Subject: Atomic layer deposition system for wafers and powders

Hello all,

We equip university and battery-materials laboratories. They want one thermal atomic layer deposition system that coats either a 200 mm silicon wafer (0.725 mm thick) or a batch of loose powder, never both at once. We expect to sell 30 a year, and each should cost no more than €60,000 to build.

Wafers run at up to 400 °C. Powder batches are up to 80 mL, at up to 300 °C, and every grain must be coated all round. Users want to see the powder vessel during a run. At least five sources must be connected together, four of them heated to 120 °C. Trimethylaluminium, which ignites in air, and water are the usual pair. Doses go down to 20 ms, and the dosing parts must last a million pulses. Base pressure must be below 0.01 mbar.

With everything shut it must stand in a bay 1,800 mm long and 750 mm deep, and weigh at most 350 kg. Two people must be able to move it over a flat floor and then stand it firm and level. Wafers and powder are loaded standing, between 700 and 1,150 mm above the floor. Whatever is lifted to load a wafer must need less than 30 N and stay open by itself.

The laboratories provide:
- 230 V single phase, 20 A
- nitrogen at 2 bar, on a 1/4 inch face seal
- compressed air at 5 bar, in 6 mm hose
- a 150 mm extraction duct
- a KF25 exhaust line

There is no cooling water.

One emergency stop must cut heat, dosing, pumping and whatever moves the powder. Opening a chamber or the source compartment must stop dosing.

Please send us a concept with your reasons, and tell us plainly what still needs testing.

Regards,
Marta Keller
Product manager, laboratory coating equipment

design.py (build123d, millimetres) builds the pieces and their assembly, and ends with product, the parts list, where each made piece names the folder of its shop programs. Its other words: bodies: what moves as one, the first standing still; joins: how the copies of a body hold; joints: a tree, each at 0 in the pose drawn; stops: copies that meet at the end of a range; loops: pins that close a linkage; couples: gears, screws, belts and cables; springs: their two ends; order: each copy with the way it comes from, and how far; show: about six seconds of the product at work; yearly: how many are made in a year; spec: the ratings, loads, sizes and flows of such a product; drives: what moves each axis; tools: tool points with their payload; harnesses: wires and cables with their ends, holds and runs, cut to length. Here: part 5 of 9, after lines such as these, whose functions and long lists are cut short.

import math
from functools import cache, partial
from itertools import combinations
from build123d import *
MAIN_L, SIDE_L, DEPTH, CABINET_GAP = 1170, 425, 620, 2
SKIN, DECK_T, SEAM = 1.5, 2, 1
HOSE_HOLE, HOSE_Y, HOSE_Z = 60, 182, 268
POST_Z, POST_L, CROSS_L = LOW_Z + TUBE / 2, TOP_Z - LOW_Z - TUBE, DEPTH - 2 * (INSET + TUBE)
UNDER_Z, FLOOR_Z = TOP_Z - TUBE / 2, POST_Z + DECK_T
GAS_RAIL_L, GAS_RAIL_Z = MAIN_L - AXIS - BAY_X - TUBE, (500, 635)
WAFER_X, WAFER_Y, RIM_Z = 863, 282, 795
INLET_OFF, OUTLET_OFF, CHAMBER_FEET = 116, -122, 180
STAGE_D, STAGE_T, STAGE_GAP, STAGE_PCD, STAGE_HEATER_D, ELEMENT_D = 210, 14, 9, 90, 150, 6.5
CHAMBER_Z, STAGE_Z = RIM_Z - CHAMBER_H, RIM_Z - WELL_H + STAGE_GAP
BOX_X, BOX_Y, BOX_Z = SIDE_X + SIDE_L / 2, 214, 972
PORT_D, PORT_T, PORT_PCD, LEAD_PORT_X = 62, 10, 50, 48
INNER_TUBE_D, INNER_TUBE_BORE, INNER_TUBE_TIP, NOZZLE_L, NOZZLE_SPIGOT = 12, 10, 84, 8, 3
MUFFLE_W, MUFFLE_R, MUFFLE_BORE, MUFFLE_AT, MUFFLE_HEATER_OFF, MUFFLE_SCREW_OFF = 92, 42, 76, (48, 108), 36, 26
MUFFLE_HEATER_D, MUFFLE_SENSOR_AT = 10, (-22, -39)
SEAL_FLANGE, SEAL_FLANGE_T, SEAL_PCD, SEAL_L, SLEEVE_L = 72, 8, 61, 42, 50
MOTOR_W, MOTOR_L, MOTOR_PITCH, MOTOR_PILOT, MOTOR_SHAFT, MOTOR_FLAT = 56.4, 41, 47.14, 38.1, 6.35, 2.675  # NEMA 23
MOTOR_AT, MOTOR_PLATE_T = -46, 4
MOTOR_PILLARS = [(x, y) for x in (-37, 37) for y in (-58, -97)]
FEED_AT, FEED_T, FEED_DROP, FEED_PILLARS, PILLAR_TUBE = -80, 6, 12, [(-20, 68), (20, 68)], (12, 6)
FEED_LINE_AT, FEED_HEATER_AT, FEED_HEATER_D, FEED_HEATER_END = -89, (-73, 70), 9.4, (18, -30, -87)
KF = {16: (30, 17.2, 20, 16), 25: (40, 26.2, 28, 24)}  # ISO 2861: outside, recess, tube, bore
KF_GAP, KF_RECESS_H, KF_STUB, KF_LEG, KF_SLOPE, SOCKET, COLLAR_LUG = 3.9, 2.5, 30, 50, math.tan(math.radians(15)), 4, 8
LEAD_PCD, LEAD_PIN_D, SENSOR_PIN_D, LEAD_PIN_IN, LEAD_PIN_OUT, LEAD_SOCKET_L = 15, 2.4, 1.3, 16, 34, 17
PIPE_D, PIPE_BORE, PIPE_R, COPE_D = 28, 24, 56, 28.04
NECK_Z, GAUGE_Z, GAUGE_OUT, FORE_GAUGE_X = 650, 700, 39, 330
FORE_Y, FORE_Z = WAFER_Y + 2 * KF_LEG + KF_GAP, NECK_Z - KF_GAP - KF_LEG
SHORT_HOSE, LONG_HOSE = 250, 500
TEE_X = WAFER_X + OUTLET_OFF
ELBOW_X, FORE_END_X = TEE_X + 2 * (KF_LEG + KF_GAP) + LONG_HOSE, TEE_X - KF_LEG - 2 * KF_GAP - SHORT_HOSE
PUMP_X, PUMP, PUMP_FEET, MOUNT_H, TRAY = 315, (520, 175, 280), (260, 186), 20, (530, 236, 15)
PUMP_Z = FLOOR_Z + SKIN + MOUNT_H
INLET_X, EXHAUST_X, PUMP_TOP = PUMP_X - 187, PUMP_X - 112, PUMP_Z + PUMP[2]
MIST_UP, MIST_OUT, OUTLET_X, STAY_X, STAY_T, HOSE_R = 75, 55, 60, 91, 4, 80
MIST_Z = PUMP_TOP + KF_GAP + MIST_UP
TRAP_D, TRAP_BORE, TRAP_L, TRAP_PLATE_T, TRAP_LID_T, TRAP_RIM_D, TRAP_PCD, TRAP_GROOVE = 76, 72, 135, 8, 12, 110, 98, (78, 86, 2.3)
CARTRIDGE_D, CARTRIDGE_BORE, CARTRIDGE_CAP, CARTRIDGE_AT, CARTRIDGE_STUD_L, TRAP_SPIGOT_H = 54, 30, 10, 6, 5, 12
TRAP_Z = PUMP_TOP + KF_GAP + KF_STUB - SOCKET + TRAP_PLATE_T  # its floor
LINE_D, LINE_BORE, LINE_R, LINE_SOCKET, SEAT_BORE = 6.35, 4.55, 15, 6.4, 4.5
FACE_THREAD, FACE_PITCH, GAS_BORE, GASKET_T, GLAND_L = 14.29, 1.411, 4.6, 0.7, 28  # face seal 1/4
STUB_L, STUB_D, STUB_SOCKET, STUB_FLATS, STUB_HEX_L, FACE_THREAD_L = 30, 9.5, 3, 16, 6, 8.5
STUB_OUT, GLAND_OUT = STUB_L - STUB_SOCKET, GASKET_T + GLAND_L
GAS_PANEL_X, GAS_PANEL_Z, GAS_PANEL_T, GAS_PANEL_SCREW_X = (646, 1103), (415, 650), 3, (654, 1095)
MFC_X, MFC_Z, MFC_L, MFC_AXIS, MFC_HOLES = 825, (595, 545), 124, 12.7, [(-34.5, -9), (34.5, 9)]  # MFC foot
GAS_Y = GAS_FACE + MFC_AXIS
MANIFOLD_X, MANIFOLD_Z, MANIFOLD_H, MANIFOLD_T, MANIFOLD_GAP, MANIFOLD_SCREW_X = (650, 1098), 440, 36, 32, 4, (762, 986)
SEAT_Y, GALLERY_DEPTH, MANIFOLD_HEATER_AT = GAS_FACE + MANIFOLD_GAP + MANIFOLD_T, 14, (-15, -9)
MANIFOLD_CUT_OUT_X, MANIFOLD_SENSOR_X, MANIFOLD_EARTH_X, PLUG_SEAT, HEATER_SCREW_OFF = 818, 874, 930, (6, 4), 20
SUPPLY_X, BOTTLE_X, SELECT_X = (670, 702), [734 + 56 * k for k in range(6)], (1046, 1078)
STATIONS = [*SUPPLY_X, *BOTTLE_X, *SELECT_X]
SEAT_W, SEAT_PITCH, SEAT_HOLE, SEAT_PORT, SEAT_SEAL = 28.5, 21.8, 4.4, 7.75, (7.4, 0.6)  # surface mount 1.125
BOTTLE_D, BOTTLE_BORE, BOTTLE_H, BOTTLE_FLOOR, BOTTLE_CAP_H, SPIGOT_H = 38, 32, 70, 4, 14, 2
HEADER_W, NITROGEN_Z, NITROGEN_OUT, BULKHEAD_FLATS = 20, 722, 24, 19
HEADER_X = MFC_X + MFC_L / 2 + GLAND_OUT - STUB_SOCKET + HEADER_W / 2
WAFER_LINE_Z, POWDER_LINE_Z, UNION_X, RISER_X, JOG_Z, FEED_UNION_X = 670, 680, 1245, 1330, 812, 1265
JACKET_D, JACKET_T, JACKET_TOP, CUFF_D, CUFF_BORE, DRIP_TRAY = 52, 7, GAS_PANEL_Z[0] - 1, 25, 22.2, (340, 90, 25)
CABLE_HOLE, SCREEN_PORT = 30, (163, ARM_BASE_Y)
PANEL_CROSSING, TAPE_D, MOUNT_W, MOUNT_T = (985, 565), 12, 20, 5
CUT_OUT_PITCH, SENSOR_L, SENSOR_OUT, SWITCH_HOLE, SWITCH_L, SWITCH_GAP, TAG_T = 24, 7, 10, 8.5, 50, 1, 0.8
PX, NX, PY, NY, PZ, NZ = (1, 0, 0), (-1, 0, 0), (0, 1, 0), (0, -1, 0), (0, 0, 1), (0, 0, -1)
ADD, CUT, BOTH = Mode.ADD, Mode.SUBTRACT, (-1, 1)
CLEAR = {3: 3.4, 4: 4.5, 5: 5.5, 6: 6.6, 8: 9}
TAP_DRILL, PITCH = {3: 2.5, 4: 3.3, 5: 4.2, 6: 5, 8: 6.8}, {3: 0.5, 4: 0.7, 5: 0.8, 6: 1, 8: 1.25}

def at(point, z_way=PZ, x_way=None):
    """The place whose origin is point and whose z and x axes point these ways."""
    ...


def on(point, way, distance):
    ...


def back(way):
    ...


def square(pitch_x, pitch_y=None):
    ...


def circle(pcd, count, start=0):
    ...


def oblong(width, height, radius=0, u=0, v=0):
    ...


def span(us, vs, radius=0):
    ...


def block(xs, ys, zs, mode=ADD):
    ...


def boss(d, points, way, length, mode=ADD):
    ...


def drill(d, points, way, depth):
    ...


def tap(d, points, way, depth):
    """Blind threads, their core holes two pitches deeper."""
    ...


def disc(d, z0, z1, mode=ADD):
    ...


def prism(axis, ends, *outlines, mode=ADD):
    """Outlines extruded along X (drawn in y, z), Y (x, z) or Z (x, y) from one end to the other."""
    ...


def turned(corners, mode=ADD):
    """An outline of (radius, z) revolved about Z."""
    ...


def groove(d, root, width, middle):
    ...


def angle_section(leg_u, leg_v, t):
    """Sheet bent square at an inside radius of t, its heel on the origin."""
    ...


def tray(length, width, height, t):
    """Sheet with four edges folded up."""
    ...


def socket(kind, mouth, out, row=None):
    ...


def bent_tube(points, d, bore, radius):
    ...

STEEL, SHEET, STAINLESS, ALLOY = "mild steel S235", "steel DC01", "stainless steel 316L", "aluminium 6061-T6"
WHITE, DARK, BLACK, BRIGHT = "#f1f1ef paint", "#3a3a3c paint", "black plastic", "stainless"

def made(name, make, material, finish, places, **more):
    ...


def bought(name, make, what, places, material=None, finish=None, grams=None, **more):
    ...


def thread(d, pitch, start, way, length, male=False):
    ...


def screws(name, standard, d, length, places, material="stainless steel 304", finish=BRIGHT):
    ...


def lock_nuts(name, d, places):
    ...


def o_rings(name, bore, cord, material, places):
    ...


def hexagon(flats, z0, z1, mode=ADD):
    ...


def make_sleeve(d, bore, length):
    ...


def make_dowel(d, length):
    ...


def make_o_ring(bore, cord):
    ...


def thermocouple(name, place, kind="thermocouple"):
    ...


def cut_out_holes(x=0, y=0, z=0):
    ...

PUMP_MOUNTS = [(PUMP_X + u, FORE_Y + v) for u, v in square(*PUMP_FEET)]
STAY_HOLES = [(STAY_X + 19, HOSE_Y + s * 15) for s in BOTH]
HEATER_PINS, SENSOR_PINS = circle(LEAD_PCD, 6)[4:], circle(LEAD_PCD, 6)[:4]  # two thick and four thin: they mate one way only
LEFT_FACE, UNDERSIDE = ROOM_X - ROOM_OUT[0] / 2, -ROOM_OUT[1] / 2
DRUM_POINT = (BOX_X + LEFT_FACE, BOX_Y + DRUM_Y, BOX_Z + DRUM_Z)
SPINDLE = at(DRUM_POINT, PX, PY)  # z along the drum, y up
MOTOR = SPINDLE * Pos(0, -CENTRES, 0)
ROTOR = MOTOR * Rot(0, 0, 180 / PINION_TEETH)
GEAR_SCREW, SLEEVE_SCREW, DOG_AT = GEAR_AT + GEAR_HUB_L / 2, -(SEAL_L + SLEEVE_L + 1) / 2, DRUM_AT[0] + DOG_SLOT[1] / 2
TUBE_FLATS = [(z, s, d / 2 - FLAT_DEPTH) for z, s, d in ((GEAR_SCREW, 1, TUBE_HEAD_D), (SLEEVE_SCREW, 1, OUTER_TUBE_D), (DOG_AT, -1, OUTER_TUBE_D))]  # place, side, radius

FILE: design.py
bought("Muffle heater", partial(make_dowel, MUFFLE_HEATER_D + 0.01, 60), "hermetic mineral-insulated cartridge heater for vacuum, ground for a shrink fit, 10 x 60, 115 V 200 W",
       [SPINDLE * Pos(s * MUFFLE_HEATER_OFF, -MUFFLE_HEATER_OFF, MUFFLE_AT[0]) for s in BOTH], "stainless steel 304", BRIGHT, 22)
thermocouple("Muffle sensor", SPINDLE * at((*MUFFLE_SENSOR_AT, MUFFLE_AT[0]), NZ), "duplex thermocouple")
o_rings("Rotary flange seal", 34, 3, "rubber FKM", [SPINDLE * Pos(0, 0, -0.8)])
screws("Rotary seal screw", "ISO4762", 5, 16, [SPINDLE * at((*p, -SEAL_FLANGE_T), NZ) for p in circle(SEAL_PCD, 4, 45)])
screws("Motor screw", "ISO4762", 4, 10, [MOTOR * Pos(*p, MOTOR_AT + 5) for p in square(MOTOR_PITCH)])
screws("Motor pillar screw", "ISO4762", 5, 60, [SPINDLE * at((*p, MOTOR_AT - MOTOR_PLATE_T), NZ) for p in MOTOR_PILLARS])
screws("Feed screw", "ISO4017", 5, 90, [SPINDLE * at((*p, FEED_AT), NZ) for p in FEED_PILLARS])
screws("Tube set screw", "ISO4026", 4, 8, [SPINDLE * at((s * (flat + 8), 0, z), (s, 0, 0)) for z, s, flat in TUBE_FLATS[:2]])
screws("Pinion set screw", "ISO4026", 4, 6, [ROTOR * at((MOTOR_FLAT + 6, 0, GEAR_SCREW), PX)])


# ================================================================ vacuum
def kf_end(size, length):
    """A KF flange with its face on z = 0 and its tube below."""
    outside, recess, tube, bore = (d / 2 for d in KF[size])
    with BuildPart() as flange:
        turned([(bore, -length), (tube, -length), (tube, -3 - KF_SLOPE * (outside - tube)), (outside, -3), (outside, 0), (recess, 0), (recess, -KF_RECESS_H), (bore, -KF_RECESS_H)])
    return flange.part


def make_weld_flange():  # KF25
    return kf_end(25, KF_STUB)


def make_gauge_flange():  # KF16, coped to the pipe
    with BuildPart() as flange:
        add(kf_end(16, KF_STUB))
        drill(COPE_D, [(-PIPE_D, 0, -GAUGE_OUT)], PX, 2 * PIPE_D)
    return flange.part


def neck(top):
    with BuildPart() as pipe:
        add(make_sleeve(PIPE_D, PIPE_BORE, top - NECK_Z - KF_STUB))
        drill(KF[16][3], [(0, 0, GAUGE_Z - NECK_Z - KF_STUB)], NY, PIPE_D)
    return pipe.part


PORT_SEAT = BOX_Z + UNDERSIDE - PORT_T + SOCKET


def make_wafer_neck():
    return neck(CHAMBER_Z + SOCKET)


def make_powder_neck():
    return neck(PORT_SEAT)


FORELINE_X = INLET_X + TRAP_BORE / 2 - SOCKET
FORELINE_L = FORE_END_X - KF_STUB - FORELINE_X
HOSE_RUN = FORE_Y - MIST_OUT - KF_GAP - HOSE_Y
HOSE_FALL = round(SHORT_HOSE - HOSE_RUN + (2 - math.pi / 2) * HOSE_R)
EXHAUST_LINE = [(0, 0, MIST_Z - HOSE_FALL - KF_GAP - KF_STUB - HOSE_Z), (0, 0, 0), (OUTLET_X + KF_STUB - EXHAUST_X, 0, 0)]


def make_foreline():
    with BuildPart() as pipe:
        add(make_sleeve(PIPE_D, PIPE_BORE, FORELINE_L))
        drill(KF[16][3], [(0, 0, FORE_GAUGE_X - FORELINE_X)], PX, PIPE_D)
    return pipe.part


TRAP_HOLES, TRAP_TOP = circle(TRAP_PCD, 4, 45), TRAP_L - SOCKET + PORT_T


def make_trap_can():
    with BuildPart() as can:
        add(make_sleeve(TRAP_D, TRAP_BORE, TRAP_L))
        drill(PIPE_D + 0.1, [(0, 0, FORE_Z - TRAP_Z)], PX, TRAP_D)
    return can.part

def make_trap_floor():
    r, step, spigot = TRAP_D / 2, TRAP_BORE / 2 - 0.2, CARTRIDGE_BORE / 2 - 0.1
    with BuildPart() as floor:
        turned([(0, -TRAP_PLATE_T), (r - 1, -TRAP_PLATE_T), (r, 1 - TRAP_PLATE_T), (r, 0), (step, 0), (step, SPIGOT_H), (spigot, SPIGOT_H), (spigot, TRAP_SPIGOT_H - 2), (spigot - 1, TRAP_SPIGOT_H), (0, TRAP_SPIGOT_H)])
        disc(PIPE_BORE, -TRAP_PLATE_T, TRAP_SPIGOT_H, CUT)
        disc(PIPE_D + 0.1, -TRAP_PLATE_T, SOCKET - TRAP_PLATE_T, CUT)
    return floor.part


def make_trap_rim():
    with BuildPart() as rim:
        disc(TRAP_RIM_D, 0, PORT_T)
        chamfer(rim.edges().filter_by(GeomType.CIRCLE), 0.5)
        disc(TRAP_BORE, 0, PORT_T, CUT)
        disc(TRAP_D + 0.2, 0, SOCKET, CUT)
        turned(span([d / 2 for d in TRAP_GROOVE[:2]], (PORT_T - TRAP_GROOVE[2], PORT_T)), CUT)
        drill(5, [(*p, 0) for p in TRAP_HOLES], PZ, PORT_T)
    return rim.part


def make_trap_lid():
    with BuildPart() as lid:
        disc(TRAP_RIM_D, 0, TRAP_LID_T)
        chamfer(lid.edges().filter_by(GeomType.CIRCLE), 0.5)
        drill(CLEAR[5], [(*p, 0) for p in TRAP_HOLES], PZ, TRAP_LID_T)
        tap(5, [(0, 0, 0)], PZ, CARTRIDGE_STUD_L + 2)
    return lid.part


def make_trap_cartridge():
    """It hangs from the lid by a stud and comes out with it. End caps and slotted cage; the mesh in the cage is left out"""
    length = TRAP_TOP - CARTRIDGE_AT
    with BuildPart() as cartridge:
        disc(CARTRIDGE_D, 0, length)
        groove(CARTRIDGE_D, CARTRIDGE_D - 3, length - 2 * CARTRIDGE_CAP, length / 2)
        disc(CARTRIDGE_BORE, 0, CARTRIDGE_CAP, CUT)
        disc(CARTRIDGE_D - 6, CARTRIDGE_CAP, length - CARTRIDGE_CAP, CUT)
        with PolarLocations(0, 6, angular_range=180):
            block((-CARTRIDGE_D, CARTRIDGE_D), (-4, 4), (CARTRIDGE_CAP + 4, length - CARTRIDGE_CAP - 4), CUT)
        disc(5, length, length + CARTRIDGE_STUD_L)
    return cartridge.part


def make_exhaust_pipe():
    with BuildPart() as pipe:
        bent_tube(EXHAUST_LINE, PIPE_D, PIPE_BORE, PIPE_R)
    return pipe.part


def make_exhaust_stay():
    height = HOSE_Z - FLOOR_Z
    with BuildPart() as stay:
        prism("Y", (-25, 25), angle_section(32, height - 4, STAY_T))
        drill(COPE_D, [(0, 0, height)], PX, STAY_T)
        drill(CLEAR[5], [(x - STAY_X, y - HOSE_Y, 0) for x, y in STAY_HOLES], PZ, STAY_T)
    return stay.part


def make_pump_tray():
    with BuildPart() as pan:
        tray(*TRAY, SKIN)
        drill(CLEAR[8], [(*p, 0) for p in square(*PUMP_FEET)], PZ, SKIN)
    return pan.part


def make_pump_mount():
    with BuildPart() as mount:
        turned([(0, -16), (4, -16), (4, 0), (15, 0), (15, MOUNT_H), (4, MOUNT_H), (4, MOUNT_H - 10), (0, MOUNT_H - 10)])
    return mount.part


PUMP_GLAND = ((160, 0, 218), PX)


def make_pump():
    end, side, shaft, case_top = PUMP[0] / 2, PUMP[1] / 2, 115, PUMP[2] - 45
    with BuildPart() as pump:
        prism("Z", (0, 8), oblong(PUMP_FEET[0] + 40, PUMP_FEET[1] + 30, 12))
        drill(CLEAR[8], [(*p, 0) for p in square(*PUMP_FEET)], PZ, 8)
        prism("X", (8 - end, -70), span((-72, 72), (24, case_top), 18))  # oil case
        prism("X", (25 - end, -160), *[oblong(2 * side, 5, 0, 0, z) for z in range(60, 210, 20)])
        prism("X", (-70, 10), span((-side, side), (0, case_top), 14))  # coupling case
        prism("Y", (-5, 5), [(-60, case_top), (0, case_top), (-8, case_top + 50, 18), (-52, case_top + 50, 18)])  # lifting eye
        drill(26, [(-30, -5, case_top + 27)], PY, 10)
        boss(140, [(10, 0, shaft)], PX, end - 80)
        boss(156, [(end - 70, 0, shaft)], PX, 70)  # fan cowl
        prism("Z", (shaft + 50, case_top), oblong(110, 90, 8, 90))  # terminal box
        boss(20, [PUMP_GLAND[0]], NX, 16)
        boss(36, [(-end, 0, 110)], PX, 8)  # oil sight glass
        boss(18, [(-end, 0, 45)], PX, 8)  # drain plug
        for x in (INLET_X, EXHAUST_X):
            add(Pos(x - PUMP_X, 0, PUMP[2]) * kf_end(25, PUMP[2] - case_top))
            drill(PIPE_BORE, [(x - PUMP_X, 0, case_top)], NZ, 40)
    return pump.part


def make_mist_filter():
    with BuildPart() as mist:
        turned([(0, 20), (35, 20, 6), (35, 110, 6), (0, 110)])
        add(at((0, 0, 0), NZ) * kf_end(25, 20))
        add(at((0, -MIST_OUT, MIST_UP), NY) * kf_end(25, 25))
        disc(PIPE_BORE, 20, MIST_UP + 16, CUT)
        drill(PIPE_BORE - 1, [(0, 0, MIST_UP)], NY, MIST_OUT)
    return mist.part


def make_tee():
    with BuildPart() as tee:
        boss(PIPE_D, [(-20, 0, 0)], PX, 40)
        boss(PIPE_D - 1, [(0, 0, 0)], NY, 20)
        drill(PIPE_BORE + 1, [(-20, 0, 0)], PX, 40)
        drill(PIPE_BORE, [(0, 0, 0)], NY, 20)
        for way in (PX, NX, NY):
            add(at(on((0, 0, 0), way, KF_LEG), way) * kf_end(25, KF_LEG - 20))
    return tee.part


def make_elbow():
    with BuildPart() as elbow:
        bent_tube([(10 - KF_LEG, 0, 0), (0, 0, 0), (0, 10 - KF_LEG, 0)], PIPE_D, PIPE_BORE, 35)
        for way in (NX, NY):
            add(at(on((0, 0, 0), way, KF_LEG), way) * kf_end(25, 10))
    return elbow.part


def make_bellows(length):
    cuff, pitch = 20, 10
    with BuildPart() as hose:
        folds = [p for z in range(cuff, length - cuff, pitch) for p in ((PIPE_D / 2, z), (16, z + pitch / 2))]
        turned([(PIPE_BORE / 2, cuff), *folds, (PIPE_D / 2, length - cuff), (PIPE_BORE / 2, length - cuff)])
        add(at((0, 0, 0), NZ) * kf_end(25, cuff))
        add(Pos(0, 0, length) * kf_end(25, cuff))
    return hose.part


def make_exhaust_hose():
    """Laid in a square bend, it gives in every direction, and leaves the pump free on its mounts."""
    cuff, pitch = 20, 10
    points = [(0, HOSE_RUN - cuff, 0), (0, 0, 0), (0, 0, cuff - HOSE_FALL)]
    with BuildLine() as path:
        FilletPolyline(*points, radius=HOSE_R)
    with BuildPart() as fold:
        turned([(PIPE_D / 2 - 1, 0.5 - pitch / 2), (16, 0), (PIPE_D / 2 - 1, pitch / 2 - 0.5)])
    count = round(path.wire().length / pitch)
    with BuildPart() as hose:
        bent_tube(points, PIPE_D, PIPE_BORE, HOSE_R)
        add([at(path.wire() @ ((k + 0.5) / count), path.wire() % ((k + 0.5) / count)) * fold.part for k in range(count)])
        add([at((0, HOSE_RUN, 0), PY) * kf_end(25, cuff), at((0, 0, -HOSE_FALL), NZ) * kf_end(25, cuff)])
    return hose.part


GAUGE_SOCKET = ((0, 29, -92), PY)


def make_gauge():
    with BuildPart() as gauge:
        add(kf_end(16, KF_STUB))
        turned([(0, -KF_STUB), (27.5, -KF_STUB, 3), (27.5, -109, 3), (0, -109)])
        prism("Y", (0, GAUGE_SOCKET[0][1]), oblong(31, 12.5, 1, 0, GAUGE_SOCKET[0][2]))
        socket("D-sub 9", *GAUGE_SOCKET)
    return gauge.part


def make_lead_through():
    with BuildPart() as flange:
        add(kf_end(25, 24))
        disc(PIPE_BORE, -8, -KF_RECESS_H)
        for d, pins in ((LEAD_PIN_D, HEATER_PINS), (SENSOR_PIN_D, SENSOR_PINS)):
            boss(d, [(*p, -LEAD_PIN_OUT) for p in pins], PZ, LEAD_PIN_OUT + LEAD_PIN_IN)
    return flange.part


def make_centring_ring(size):
    lip, bore, web = (KF[size][1] - 0.2) / 2, KF[size][3] / 2, KF_GAP / 2
    with BuildPart() as ring:
        turned([(bore, -web - 2), (lip, -web - 2), (lip, -web), (lip + 1.6, -web), (lip + 1.6, web), (lip, web), (lip, web + 2), (bore, web + 2)])
        Torus((KF_RINGS[size] + 5) / 2, 2.5, mode=CUT)
    return ring.part


def collar_screws(size):
    return [(COLLAR_LUG, s * (KF[size][0] / 2 + 10.5), 0) for s in BOTH]


def make_half_collar(size, hole_d):
    rim, bore = KF[size][0] / 2, KF[size][2] / 2 + 1.5
    flank = lambda r: KF_GAP / 2 + 3 + KF_SLOPE * (rim - r)
    with BuildPart() as half:
        turned([(bore, -8), (rim + 6.5, -8, 2), (rim + 6.5, 8, 2), (bore, 8), (bore, flank(bore)), (rim + 2.2, flank(rim + 2.2)), (rim + 2.2, -flank(rim + 2.2)), (bore, -flank(bore))])
        for s in BOTH:
            block((0, COLLAR_LUG), (s * (rim + 3), s * (rim + 15)), (-5, 5))
        block((-rim - 7, 0.5), (-rim - 15, rim + 15), (-8, 8), CUT)
        drill(hole_d, collar_screws(size), NX, COLLAR_LUG)
    return half.part


def kf_joint(face, way, cap, size=25):
    """A clamped joint on the flange face that looks this way. Gives the place of the flange that meets it."""
    KF_JOINTS[size].append(at(on(face, way, KF_GAP / 2), way, cap))
    return at(on(face, way, KF_GAP), back(way))


KF_JOINTS, KF_RINGS = {16: [], 25: []}, {16: 18, 25: 28}
NECKS = [(TEE_X, WAFER_Y, NECK_Z), (ELBOW_X, WAFER_Y, NECK_Z)]
LEAD_PORTS = [(WAFER_X, WAFER_Y, CHAMBER_Z + SOCKET - KF_STUB), (BOX_X + LEAD_PORT_X, WAFER_Y, PORT_SEAT - KF_STUB)]
GAUGE_PORTS = [*[((x, y - GAUGE_OUT, GAUGE_Z), NY, NZ) for x, y, _ in NECKS], ((FORE_GAUGE_X, FORE_Y + GAUGE_OUT, FORE_Z), PY, PX)]
STOP_VALVES = [kf_joint(face, NZ, PX) * Rot(0, 180, 0) for face in NECKS]  # joints 1 and 2
LEAD_THROUGHS = [kf_joint(face, NZ, PY) for face in LEAD_PORTS]  # 3 and 4
for valve_x in (TEE_X, ELBOW_X):
    kf_joint((valve_x, WAFER_Y + KF_LEG, FORE_Z), PY, NZ)  # 5 and 6
HOSE_ENDS = [kf_joint((x, FORE_Y, FORE_Z), way, cap) for x, way, cap in ((TEE_X + KF_LEG, PX, NY), (ELBOW_X - KF_LEG, NX, NY), (TEE_X - KF_LEG, NX, NZ), (FORE_END_X + KF_GAP, NX, PY))]  # 7 to 10
PUMP_PORTS = [kf_joint((x, FORE_Y, PUMP_TOP), PZ, PY) for x in (INLET_X, EXHAUST_X)]  # 11 and 12
kf_joint((EXHAUST_X, FORE_Y - MIST_OUT, MIST_Z), NY, PX)  # 13
EXHAUST_PORT = kf_joint((EXHAUST_X, HOSE_Y, MIST_Z - HOSE_FALL), NZ, NX)  # 14
PUMP_AT, TRAP = Pos(PUMP_X, FORE_Y, 0), Pos(INLET_X, FORE_Y, TRAP_Z)
GAUGES = [kf_joint(face, way, PX, 16) * Rot(0, 0, -90 * way[1]) for face, way, _ in GAUGE_PORTS]

made("Weld flange", make_weld_flange, STAINLESS, BRIGHT, [*[at(face, NZ) for face in NECKS + LEAD_PORTS], HOSE_ENDS[3], PUMP_PORTS[0], EXHAUST_PORT, at((OUTLET_X, HOSE_Y, HOSE_Z), NX),
                                                          *[valve * at((0, 0, 0), NZ) for valve in STOP_VALVES]])
made("Gauge flange", make_gauge_flange, STAINLESS, BRIGHT, [at(*port) for port in GAUGE_PORTS])
made("Wafer neck", make_wafer_neck, STAINLESS, BRIGHT, [at(on(NECKS[0], PZ, KF_STUB))])
made("Powder neck", make_powder_neck, STAINLESS, BRIGHT, [at(on(NECKS[1], PZ, KF_STUB))])
made("Foreline", make_foreline, STAINLESS, BRIGHT, [at((FORELINE_X, FORE_Y, FORE_Z), PX)])
made("Trap can", make_trap_can, STAINLESS, BRIGHT, [TRAP])
made("Trap floor", make_trap_floor, STAINLESS, BRIGHT, [TRAP])
made("Trap rim", make_trap_rim, STAINLESS, BRIGHT, [TRAP * Pos(0, 0, TRAP_TOP - PORT_T)])
made("Trap lid", make_trap_lid, ALLOY, "aluminium", [TRAP * Pos(0, 0, TRAP_TOP)])
bought("Trap cartridge", make_trap_cartridge, "filter cartridge 54 x 30 x 135, pleated 316L mesh 2 micron, closed end with stud M5", [TRAP * Pos(0, 0, CARTRIDGE_AT)], STAINLESS, BRIGHT, 260,
       threads=[thread(5, PITCH[5], (0, 0, TRAP_TOP - CARTRIDGE_AT), PZ, CARTRIDGE_STUD_L, True)])
o_rings("Cartridge seal", CARTRIDGE_BORE, 5, "rubber FKM", [TRAP * Pos(0, 0, (SPIGOT_H + CARTRIDGE_AT) / 2)])
o_rings("Trap seal", TRAP_GROOVE[0], 3, "rubber FKM", [TRAP * Pos(0, 0, TRAP_TOP - TRAP_GROOVE[2] + 1.5)])
screws("Trap screw", "ISO4762", 5, 20, [TRAP * Pos(*p, TRAP_TOP + TRAP_LID_T) for p in TRAP_HOLES])
made("Exhaust pipe", make_exhaust_pipe, STAINLESS, BRIGHT, [Pos(EXHAUST_X, HOSE_Y, HOSE_Z)])
made("Exhaust stay", make_exhaust_stay, "stainless steel 304", BRIGHT, [Pos(STAY_X, HOSE_Y, FLOOR_Z)])
made("Pump tray", make_pump_tray, "stainless steel 304", BRIGHT, [PUMP_AT * Pos(0, 0, FLOOR_Z)])
bought("Pump mount", make_pump_mount, "rubber bobbin mount 30 x 20, steel stud and insert M8", [Pos(*p, FLOOR_Z + SKIN) for p in PUMP_MOUNTS], "rubber NBR", "black rubber", 36,
       threads=[thread(8, 1.25, (0, 0, 0), NZ, 16, True), thread(8, 1.25, (0, 0, MOUNT_H), NZ, 10)])
bought("Pump", make_pump, "two-stage rotary vane pump 16 m3/h, KF25, 230 V 550 W, with oil", [PUMP_AT * Pos(0, 0, PUMP_Z)], "aluminium A380", "#1e1f21 paint", 29800)
bought("Mist filter", make_mist_filter, "oil mist filter KF25, side outlet", [Pos(EXHAUST_X, FORE_Y, PUMP_TOP + KF_GAP)], ALLOY, "aluminium", 480)
bought("Foreline tee", make_tee, "KF25 tee, legs 50", [Pos(TEE_X, FORE_Y, FORE_Z)], "stainless steel 304", BRIGHT, 213)
bought("Foreline elbow", make_elbow, "KF25 elbow, legs 50", [Pos(ELBOW_X, FORE_Y, FORE_Z)], "stainless steel 304", BRIGHT, 140)
bought("Long bellows", partial(make_bellows, LONG_HOSE), f"KF25 corrugated metal hose {LONG_HOSE}", [at((TEE_X + KF_LEG + KF_GAP, FORE_Y, FORE_Z), PX)], STAINLESS, BRIGHT, 210)
bought("Short bellows", partial(make_bellows, SHORT_HOSE), f"KF25 corrugated metal hose {SHORT_HOSE}", [at((FORE_END_X + KF_GAP, FORE_Y, FORE_Z), PX)], STAINLESS, BRIGHT, 130)
bought("Exhaust hose", make_exhaust_hose, f"KF25 corrugated metal hose {SHORT_HOSE}, thin-walled, as bent", [Pos(EXHAUST_X, HOSE_Y, MIST_Z)], STAINLESS, BRIGHT, 130)
bought("Chamber gauge", make_gauge, "capacitance gauge KF16, 0.001 to 10 Torr, 24 V 1 W", GAUGES[:2], STAINLESS, BRIGHT, 337)
bought("Foreline gauge", make_gauge, "capacitance gauge KF16, 0.1 to 1000 Torr, 24 V 1 W", GAUGES[2:], STAINLESS, BRIGHT, 337)
bought("Lead feedthrough", make_lead_through, "electrical feedthrough KF25, two pins 15 A and two type K pairs", LEAD_THROUGHS, "stainless steel 304", BRIGHT, 85)
for kf, ring_grams, clamp_grams in ((25, 8, 24), (16, 4, 19)):
    bought(f"KF{kf} ring", partial(make_centring_ring, kf), f"KF{kf} centring ring with FKM O-ring", KF_JOINTS[kf], "stainless steel 304", BRIGHT, ring_grams)
    bought(f"KF{kf} seal", partial(make_o_ring, KF_RINGS[kf], 5), f"KF{kf} centring ring with FKM O-ring", KF_JOINTS[kf], "rubber FKM", "black rubber", 3)
    bought(f"KF{kf} clamp", partial(make_half_collar, kf, 4), f"KF{kf} clamping collar, tapped half", [place * Rot(0, 0, 180) for place in KF_JOINTS[kf]], "aluminium A380", "aluminium", clamp_grams,
           threads=[thread(4, 0.7, p, NX, COLLAR_LUG - 0.5) for p in collar_screws(kf)])
    bought(f"KF{kf} clamp cap", partial(make_half_collar, kf, CLEAR[4]), f"KF{kf} clamping collar, plain half", KF_JOINTS[kf], "aluminium A380", "aluminium", clamp_grams)
    screws(f"KF{kf} clamp screw", "ISO4762", 4, 16, [place * at(p, PX) for place in KF_JOINTS[kf] for p in collar_screws(kf)])
screws("Pump bolt", "ISO4017", 8, 16, [Pos(*p, PUMP_Z + 8) for p in PUMP_MOUNTS])
lock_nuts("Mount nut", 8, [at((*p, POST_Z), NZ) for p in PUMP_MOUNTS])
screws("Stay screw", "ISO7380", 5, 16, [Pos(*p, FLOOR_Z + STAY_T) for p in STAY_HOLES])
lock_nuts("Stay nut", 5, [at((*p, POST_Z), NZ) for p in STAY_HOLES])


# ================================================================ gas
BEAD = [(GAS_BORE / 2, -0.4), (3.3, -0.4), (3.8, 0), (4.05, 0), (4.55, -0.4), (6.1, -0.4)]  # face seal 1/4
NOSE_L, MALE_L = 4.8, 15.7
BULKHEAD_MORE = NITROGEN_OUT + SKIN - MALE_L


def male_end(length):
    """A face seal 1/4 male end with its bead on z = 0."""
    with BuildPart() as end:
        turned([*BEAD, (6.1, -NOSE_L), (FACE_THREAD / 2, -NOSE_L), (FACE_THREAD / 2, -length), (GAS_BORE / 2, -length)])
    return end.part


def male_thread(tip, way, more=0):
    return thread(FACE_THREAD, FACE_PITCH, on(tip, way, -NOSE_L), back(way), FACE_THREAD_L + more, True)


def weld_stub(flats, more=0):
    """A male end with a hexagon and a weld socket; its thread may be so much longer."""
    shoulder, end = -MALE_L - more, -STUB_L - more
    with BuildPart() as stub:
        add(male_end(-shoulder))
        turned(span((BEAD[-1][0], FACE_THREAD / 2), (shoulder, -NOSE_L - FACE_THREAD_L - more)), CUT)  # thread relief
        hexagon(flats, shoulder - STUB_HEX_L, shoulder)
        disc(STUB_D, end, shoulder - STUB_HEX_L)
        disc(GAS_BORE, end, shoulder, CUT)
        disc(LINE_SOCKET, end, end + STUB_SOCKET, CUT)
    return stub.part


def make_male_stub():
    return weld_stub(STUB_FLATS)


def make_nitrogen_inlet():
    return weld_stub(BULKHEAD_FLATS, BULKHEAD_MORE)


def make_gland():
    with BuildPart() as gland:
        turned([*BEAD, (6.1, -5), (4.45, -5), (4.45, -16), (LINE_D / 2, -18), (LINE_D / 2, -GLAND_L), (GAS_BORE / 2, -GLAND_L)])
    return gland.part


def make_gland_nut():
    with BuildPart() as nut:
        hexagon(19.05, -8.2, 12.4)
        turned([(0, -8.2), (4.55, -8.2), (4.55, -5), (6.45, -5), (6.45, 1), (FACE_THREAD / 2, 1), (FACE_THREAD / 2, 12.4), (0, 12.4)], CUT)
    return nut.part


def make_gas_panel():
    with BuildPart() as panel:
        prism("Y", (-GAS_PANEL_T, 0), span(GAS_PANEL_X, GAS_PANEL_Z, 5))
        drill(CLEAR[5], [(x, 0, z) for x in GAS_PANEL_SCREW_X for z in GAS_RAIL_Z] + [(x, 0, MANIFOLD_Z) for x in MANIFOLD_SCREW_X], NY, GAS_PANEL_T)
        drill(CLEAR[4], [(MFC_X + u, 0, z + v) for z in MFC_Z for u, v in MFC_HOLES], NY, GAS_PANEL_T)  # MFC foot
        drill(CABLE_HOLE, [(PANEL_CROSSING[0], 0, PANEL_CROSSING[1])], NY, GAS_PANEL_T)
    return panel.part


def make_manifold():
    """The valve seats lie on y = 0. Each side port opens into the gallery, each centre port to a bottle below or a line above."""
    (start, end), half, depth = MANIFOLD_X, MANIFOLD_H / 2, SEAT_Y - GAS_Y
    with BuildPart() as manifold:
        block(MANIFOLD_X, (-MANIFOLD_T, 0), (-half, half))
        drill(GAS_BORE, [(start, -GALLERY_DEPTH, SEAT_PORT)], PX, end - start)
        drill(ELEMENT_D, [(start, *MANIFOLD_HEATER_AT)], PX, end - start)  # one heater runs under all the valves
        drill(SEAT_SEAL[0], [(x, 0, z) for x in STATIONS for z in (0, SEAT_PORT)], NY, SEAT_SEAL[1])  # surface mount 1.125
        tap(4, [(x + u, 0, v) for x in STATIONS for u, v in square(SEAT_PITCH)], NY, 7.5)
        drill(SEAT_BORE, [(x, 0, SEAT_PORT) for x in STATIONS], NY, GALLERY_DEPTH)
        drill(SEAT_BORE, [(x, 0, 0) for x in STATIONS], NY, depth)
        tap(5, [(x, -MANIFOLD_T, 0) for x in MANIFOLD_SCREW_X], PY, 11)
        tap(4, [(x, -depth, half) for x in (MANIFOLD_SENSOR_X, MANIFOLD_EARTH_X)], NZ, SENSOR_L + 1.5)
        tap(3, cut_out_holes(MANIFOLD_CUT_OUT_X, -depth, half), NZ, 7)
        for xs, s in ((BOTTLE_X, -1), ((*SUPPLY_X, *SELECT_X), 1)):
            drill(GAS_BORE, [(x, -depth, s * half) for x in xs], (0, 0, -s), half + 3)
            drill(LINE_SOCKET, [(x, -depth, s * half) for x in xs], (0, 0, -s), STUB_SOCKET)
        drill(STUB_D + 0.1, [(SELECT_X[1], -depth, half)], NZ, STUB_SOCKET)
        for x, way in ((start, PX), (end, NX)):
            drill(PLUG_SEAT[0], [(x, -GALLERY_DEPTH, SEAT_PORT)], way, PLUG_SEAT[1])
            drill(4, [on((x, MANIFOLD_HEATER_AT[0], -half), way, HEATER_SCREW_OFF)], PZ, half + MANIFOLD_HEATER_AT[1])
    return manifold.part


def make_gallery_plug():
    head, stem = PLUG_SEAT[0] / 2 - 0.02, GAS_BORE / 2 - 0.05
    with BuildPart() as plug:
        turned([(0, 0), (head, 0), (head, PLUG_SEAT[1] - 0.5), (stem, PLUG_SEAT[1]), (stem, 15.5), (stem - 0.3, 16), (0, 16)])
    return plug.part


HEADER_TOP, HEADER_BORE, HEADER_FLOOR = MFC_Z[0] + 12, 5.5, 9


def make_header():
    w, length = HEADER_W / 2, HEADER_TOP - MFC_Z[1] + 12
    with BuildPart() as header:
        block((-w, w), (-w, w), (-length, 0))
        drill(HEADER_BORE, [(0, 0, 0)], NZ, length - HEADER_FLOOR)
        drill(LINE_SOCKET, [(0, 0, 0)], NZ, STUB_SOCKET)
        for d, depth in ((GAS_BORE, w), (LINE_SOCKET, STUB_SOCKET)):
            drill(d, [(-w, 0, z - HEADER_TOP) for z in MFC_Z], PX, depth)
    return header.part


MANIFOLD_TOP = MANIFOLD_Z + MANIFOLD_H / 2
LINE_FOOT = MANIFOLD_TOP - STUB_SOCKET
INLET_TIP, NITROGEN_TIP = (WAFER_X + INLET_OFF, WAFER_Y, CHAMBER_Z - STUB_OUT), (HEADER_X, DEPTH + NITROGEN_OUT, NITROGEN_Z)
FEED_TIP, SELECT_TIP = (FEED_UNION_X, DRUM_POINT[1], JOG_Z), (SELECT_X[1], GAS_Y, MANIFOLD_TOP + STUB_OUT)
UNION_TIP = (UNION_X, FEED_TIP[1], POWDER_LINE_Z)
MFC_OUTLET = MFC_X - MFC_L / 2 - GLAND_OUT
ROUTES = {  # each line's start, then the axis along which it runs and the coordinate it runs to
    "Carrier line": [(SUPPLY_X[0], GAS_Y, LINE_FOOT), ("z", MFC_Z[0]), ("x", MFC_OUTLET)],
    "Purge line": [(SUPPLY_X[1], GAS_Y, LINE_FOOT), ("z", MFC_Z[1]), ("x", MFC_OUTLET)],
    "Nitrogen line": [(HEADER_X, GAS_Y, HEADER_TOP - STUB_SOCKET), ("z", NITROGEN_Z), ("y", NITROGEN_TIP[1] - STUB_OUT - BULKHEAD_MORE)],
    "Wafer line": [(SELECT_X[0], GAS_Y, LINE_FOOT), ("z", WAFER_LINE_Z), ("y", WAFER_Y), ("x", INLET_TIP[0]), ("z", INLET_TIP[2] - GLAND_OUT)],
    "Powder line": [on(SELECT_TIP, PZ, GLAND_OUT), ("z", POWDER_LINE_Z), ("y", UNION_TIP[1]), ("x", UNION_X - GLAND_OUT)],
    "Riser line": [on(UNION_TIP, PX, STUB_OUT), ("x", RISER_X), ("z", JOG_Z), ("x", FEED_UNION_X + GLAND_OUT)],
    "Feed line": [on(FEED_TIP, NX, STUB_OUT), ("x", DRUM_POINT[0] + FEED_LINE_AT), ("z", DRUM_POINT[2]), ("x", DRUM_POINT[0] + INNER_TUBE_TIP)]}


def centre_line(name):
    start, *moves = ROUTES[name]
    points = [(0, 0, 0)]
    for axis, to in moves:
        points.append(tuple(to - s if a == axis else p for a, s, p in zip("xyz", start, points[-1])))
    return points


def gas_line(name):
    with BuildPart() as line:
        bent_tube(centre_line(name), LINE_D, LINE_BORE, LINE_R)
    return line.part


def make_carrier_line():
    return gas_line("Carrier line")


def make_purge_line():
    return gas_line("Purge line")


def make_nitrogen_line():
    return gas_line("Nitrogen line")


def make_wafer_line():
    return gas_line("Wafer line")


def make_powder_line():
    return gas_line("Powder line")


def make_riser_line():
    return gas_line("Riser line")


def make_feed_line():
    return gas_line("Feed line")


def make_tape_cuff(onward):
    """The turns of a tape over a gland, its nut and the male end."""
    outer, inner, line, tape = CUFF_D / 2, CUFF_BORE / 2, LINE_D / 2 + 0.2, TAPE_D / 2 + 1
    end = [(outer, STUB_OUT + 4), (tape, STUB_OUT + 9), (line, STUB_OUT + 9), (line, STUB_L + 2), (inner, STUB_L)] if onward else [(outer, STUB_OUT - 1), (inner, STUB_OUT - 1)]
    with BuildPart() as cuff:
        turned([(line, -GLAND_L - 8), (tape, -GLAND_L - 8), (outer, -20), *end, (inner, -19), (line, -22)])
    return cuff.part
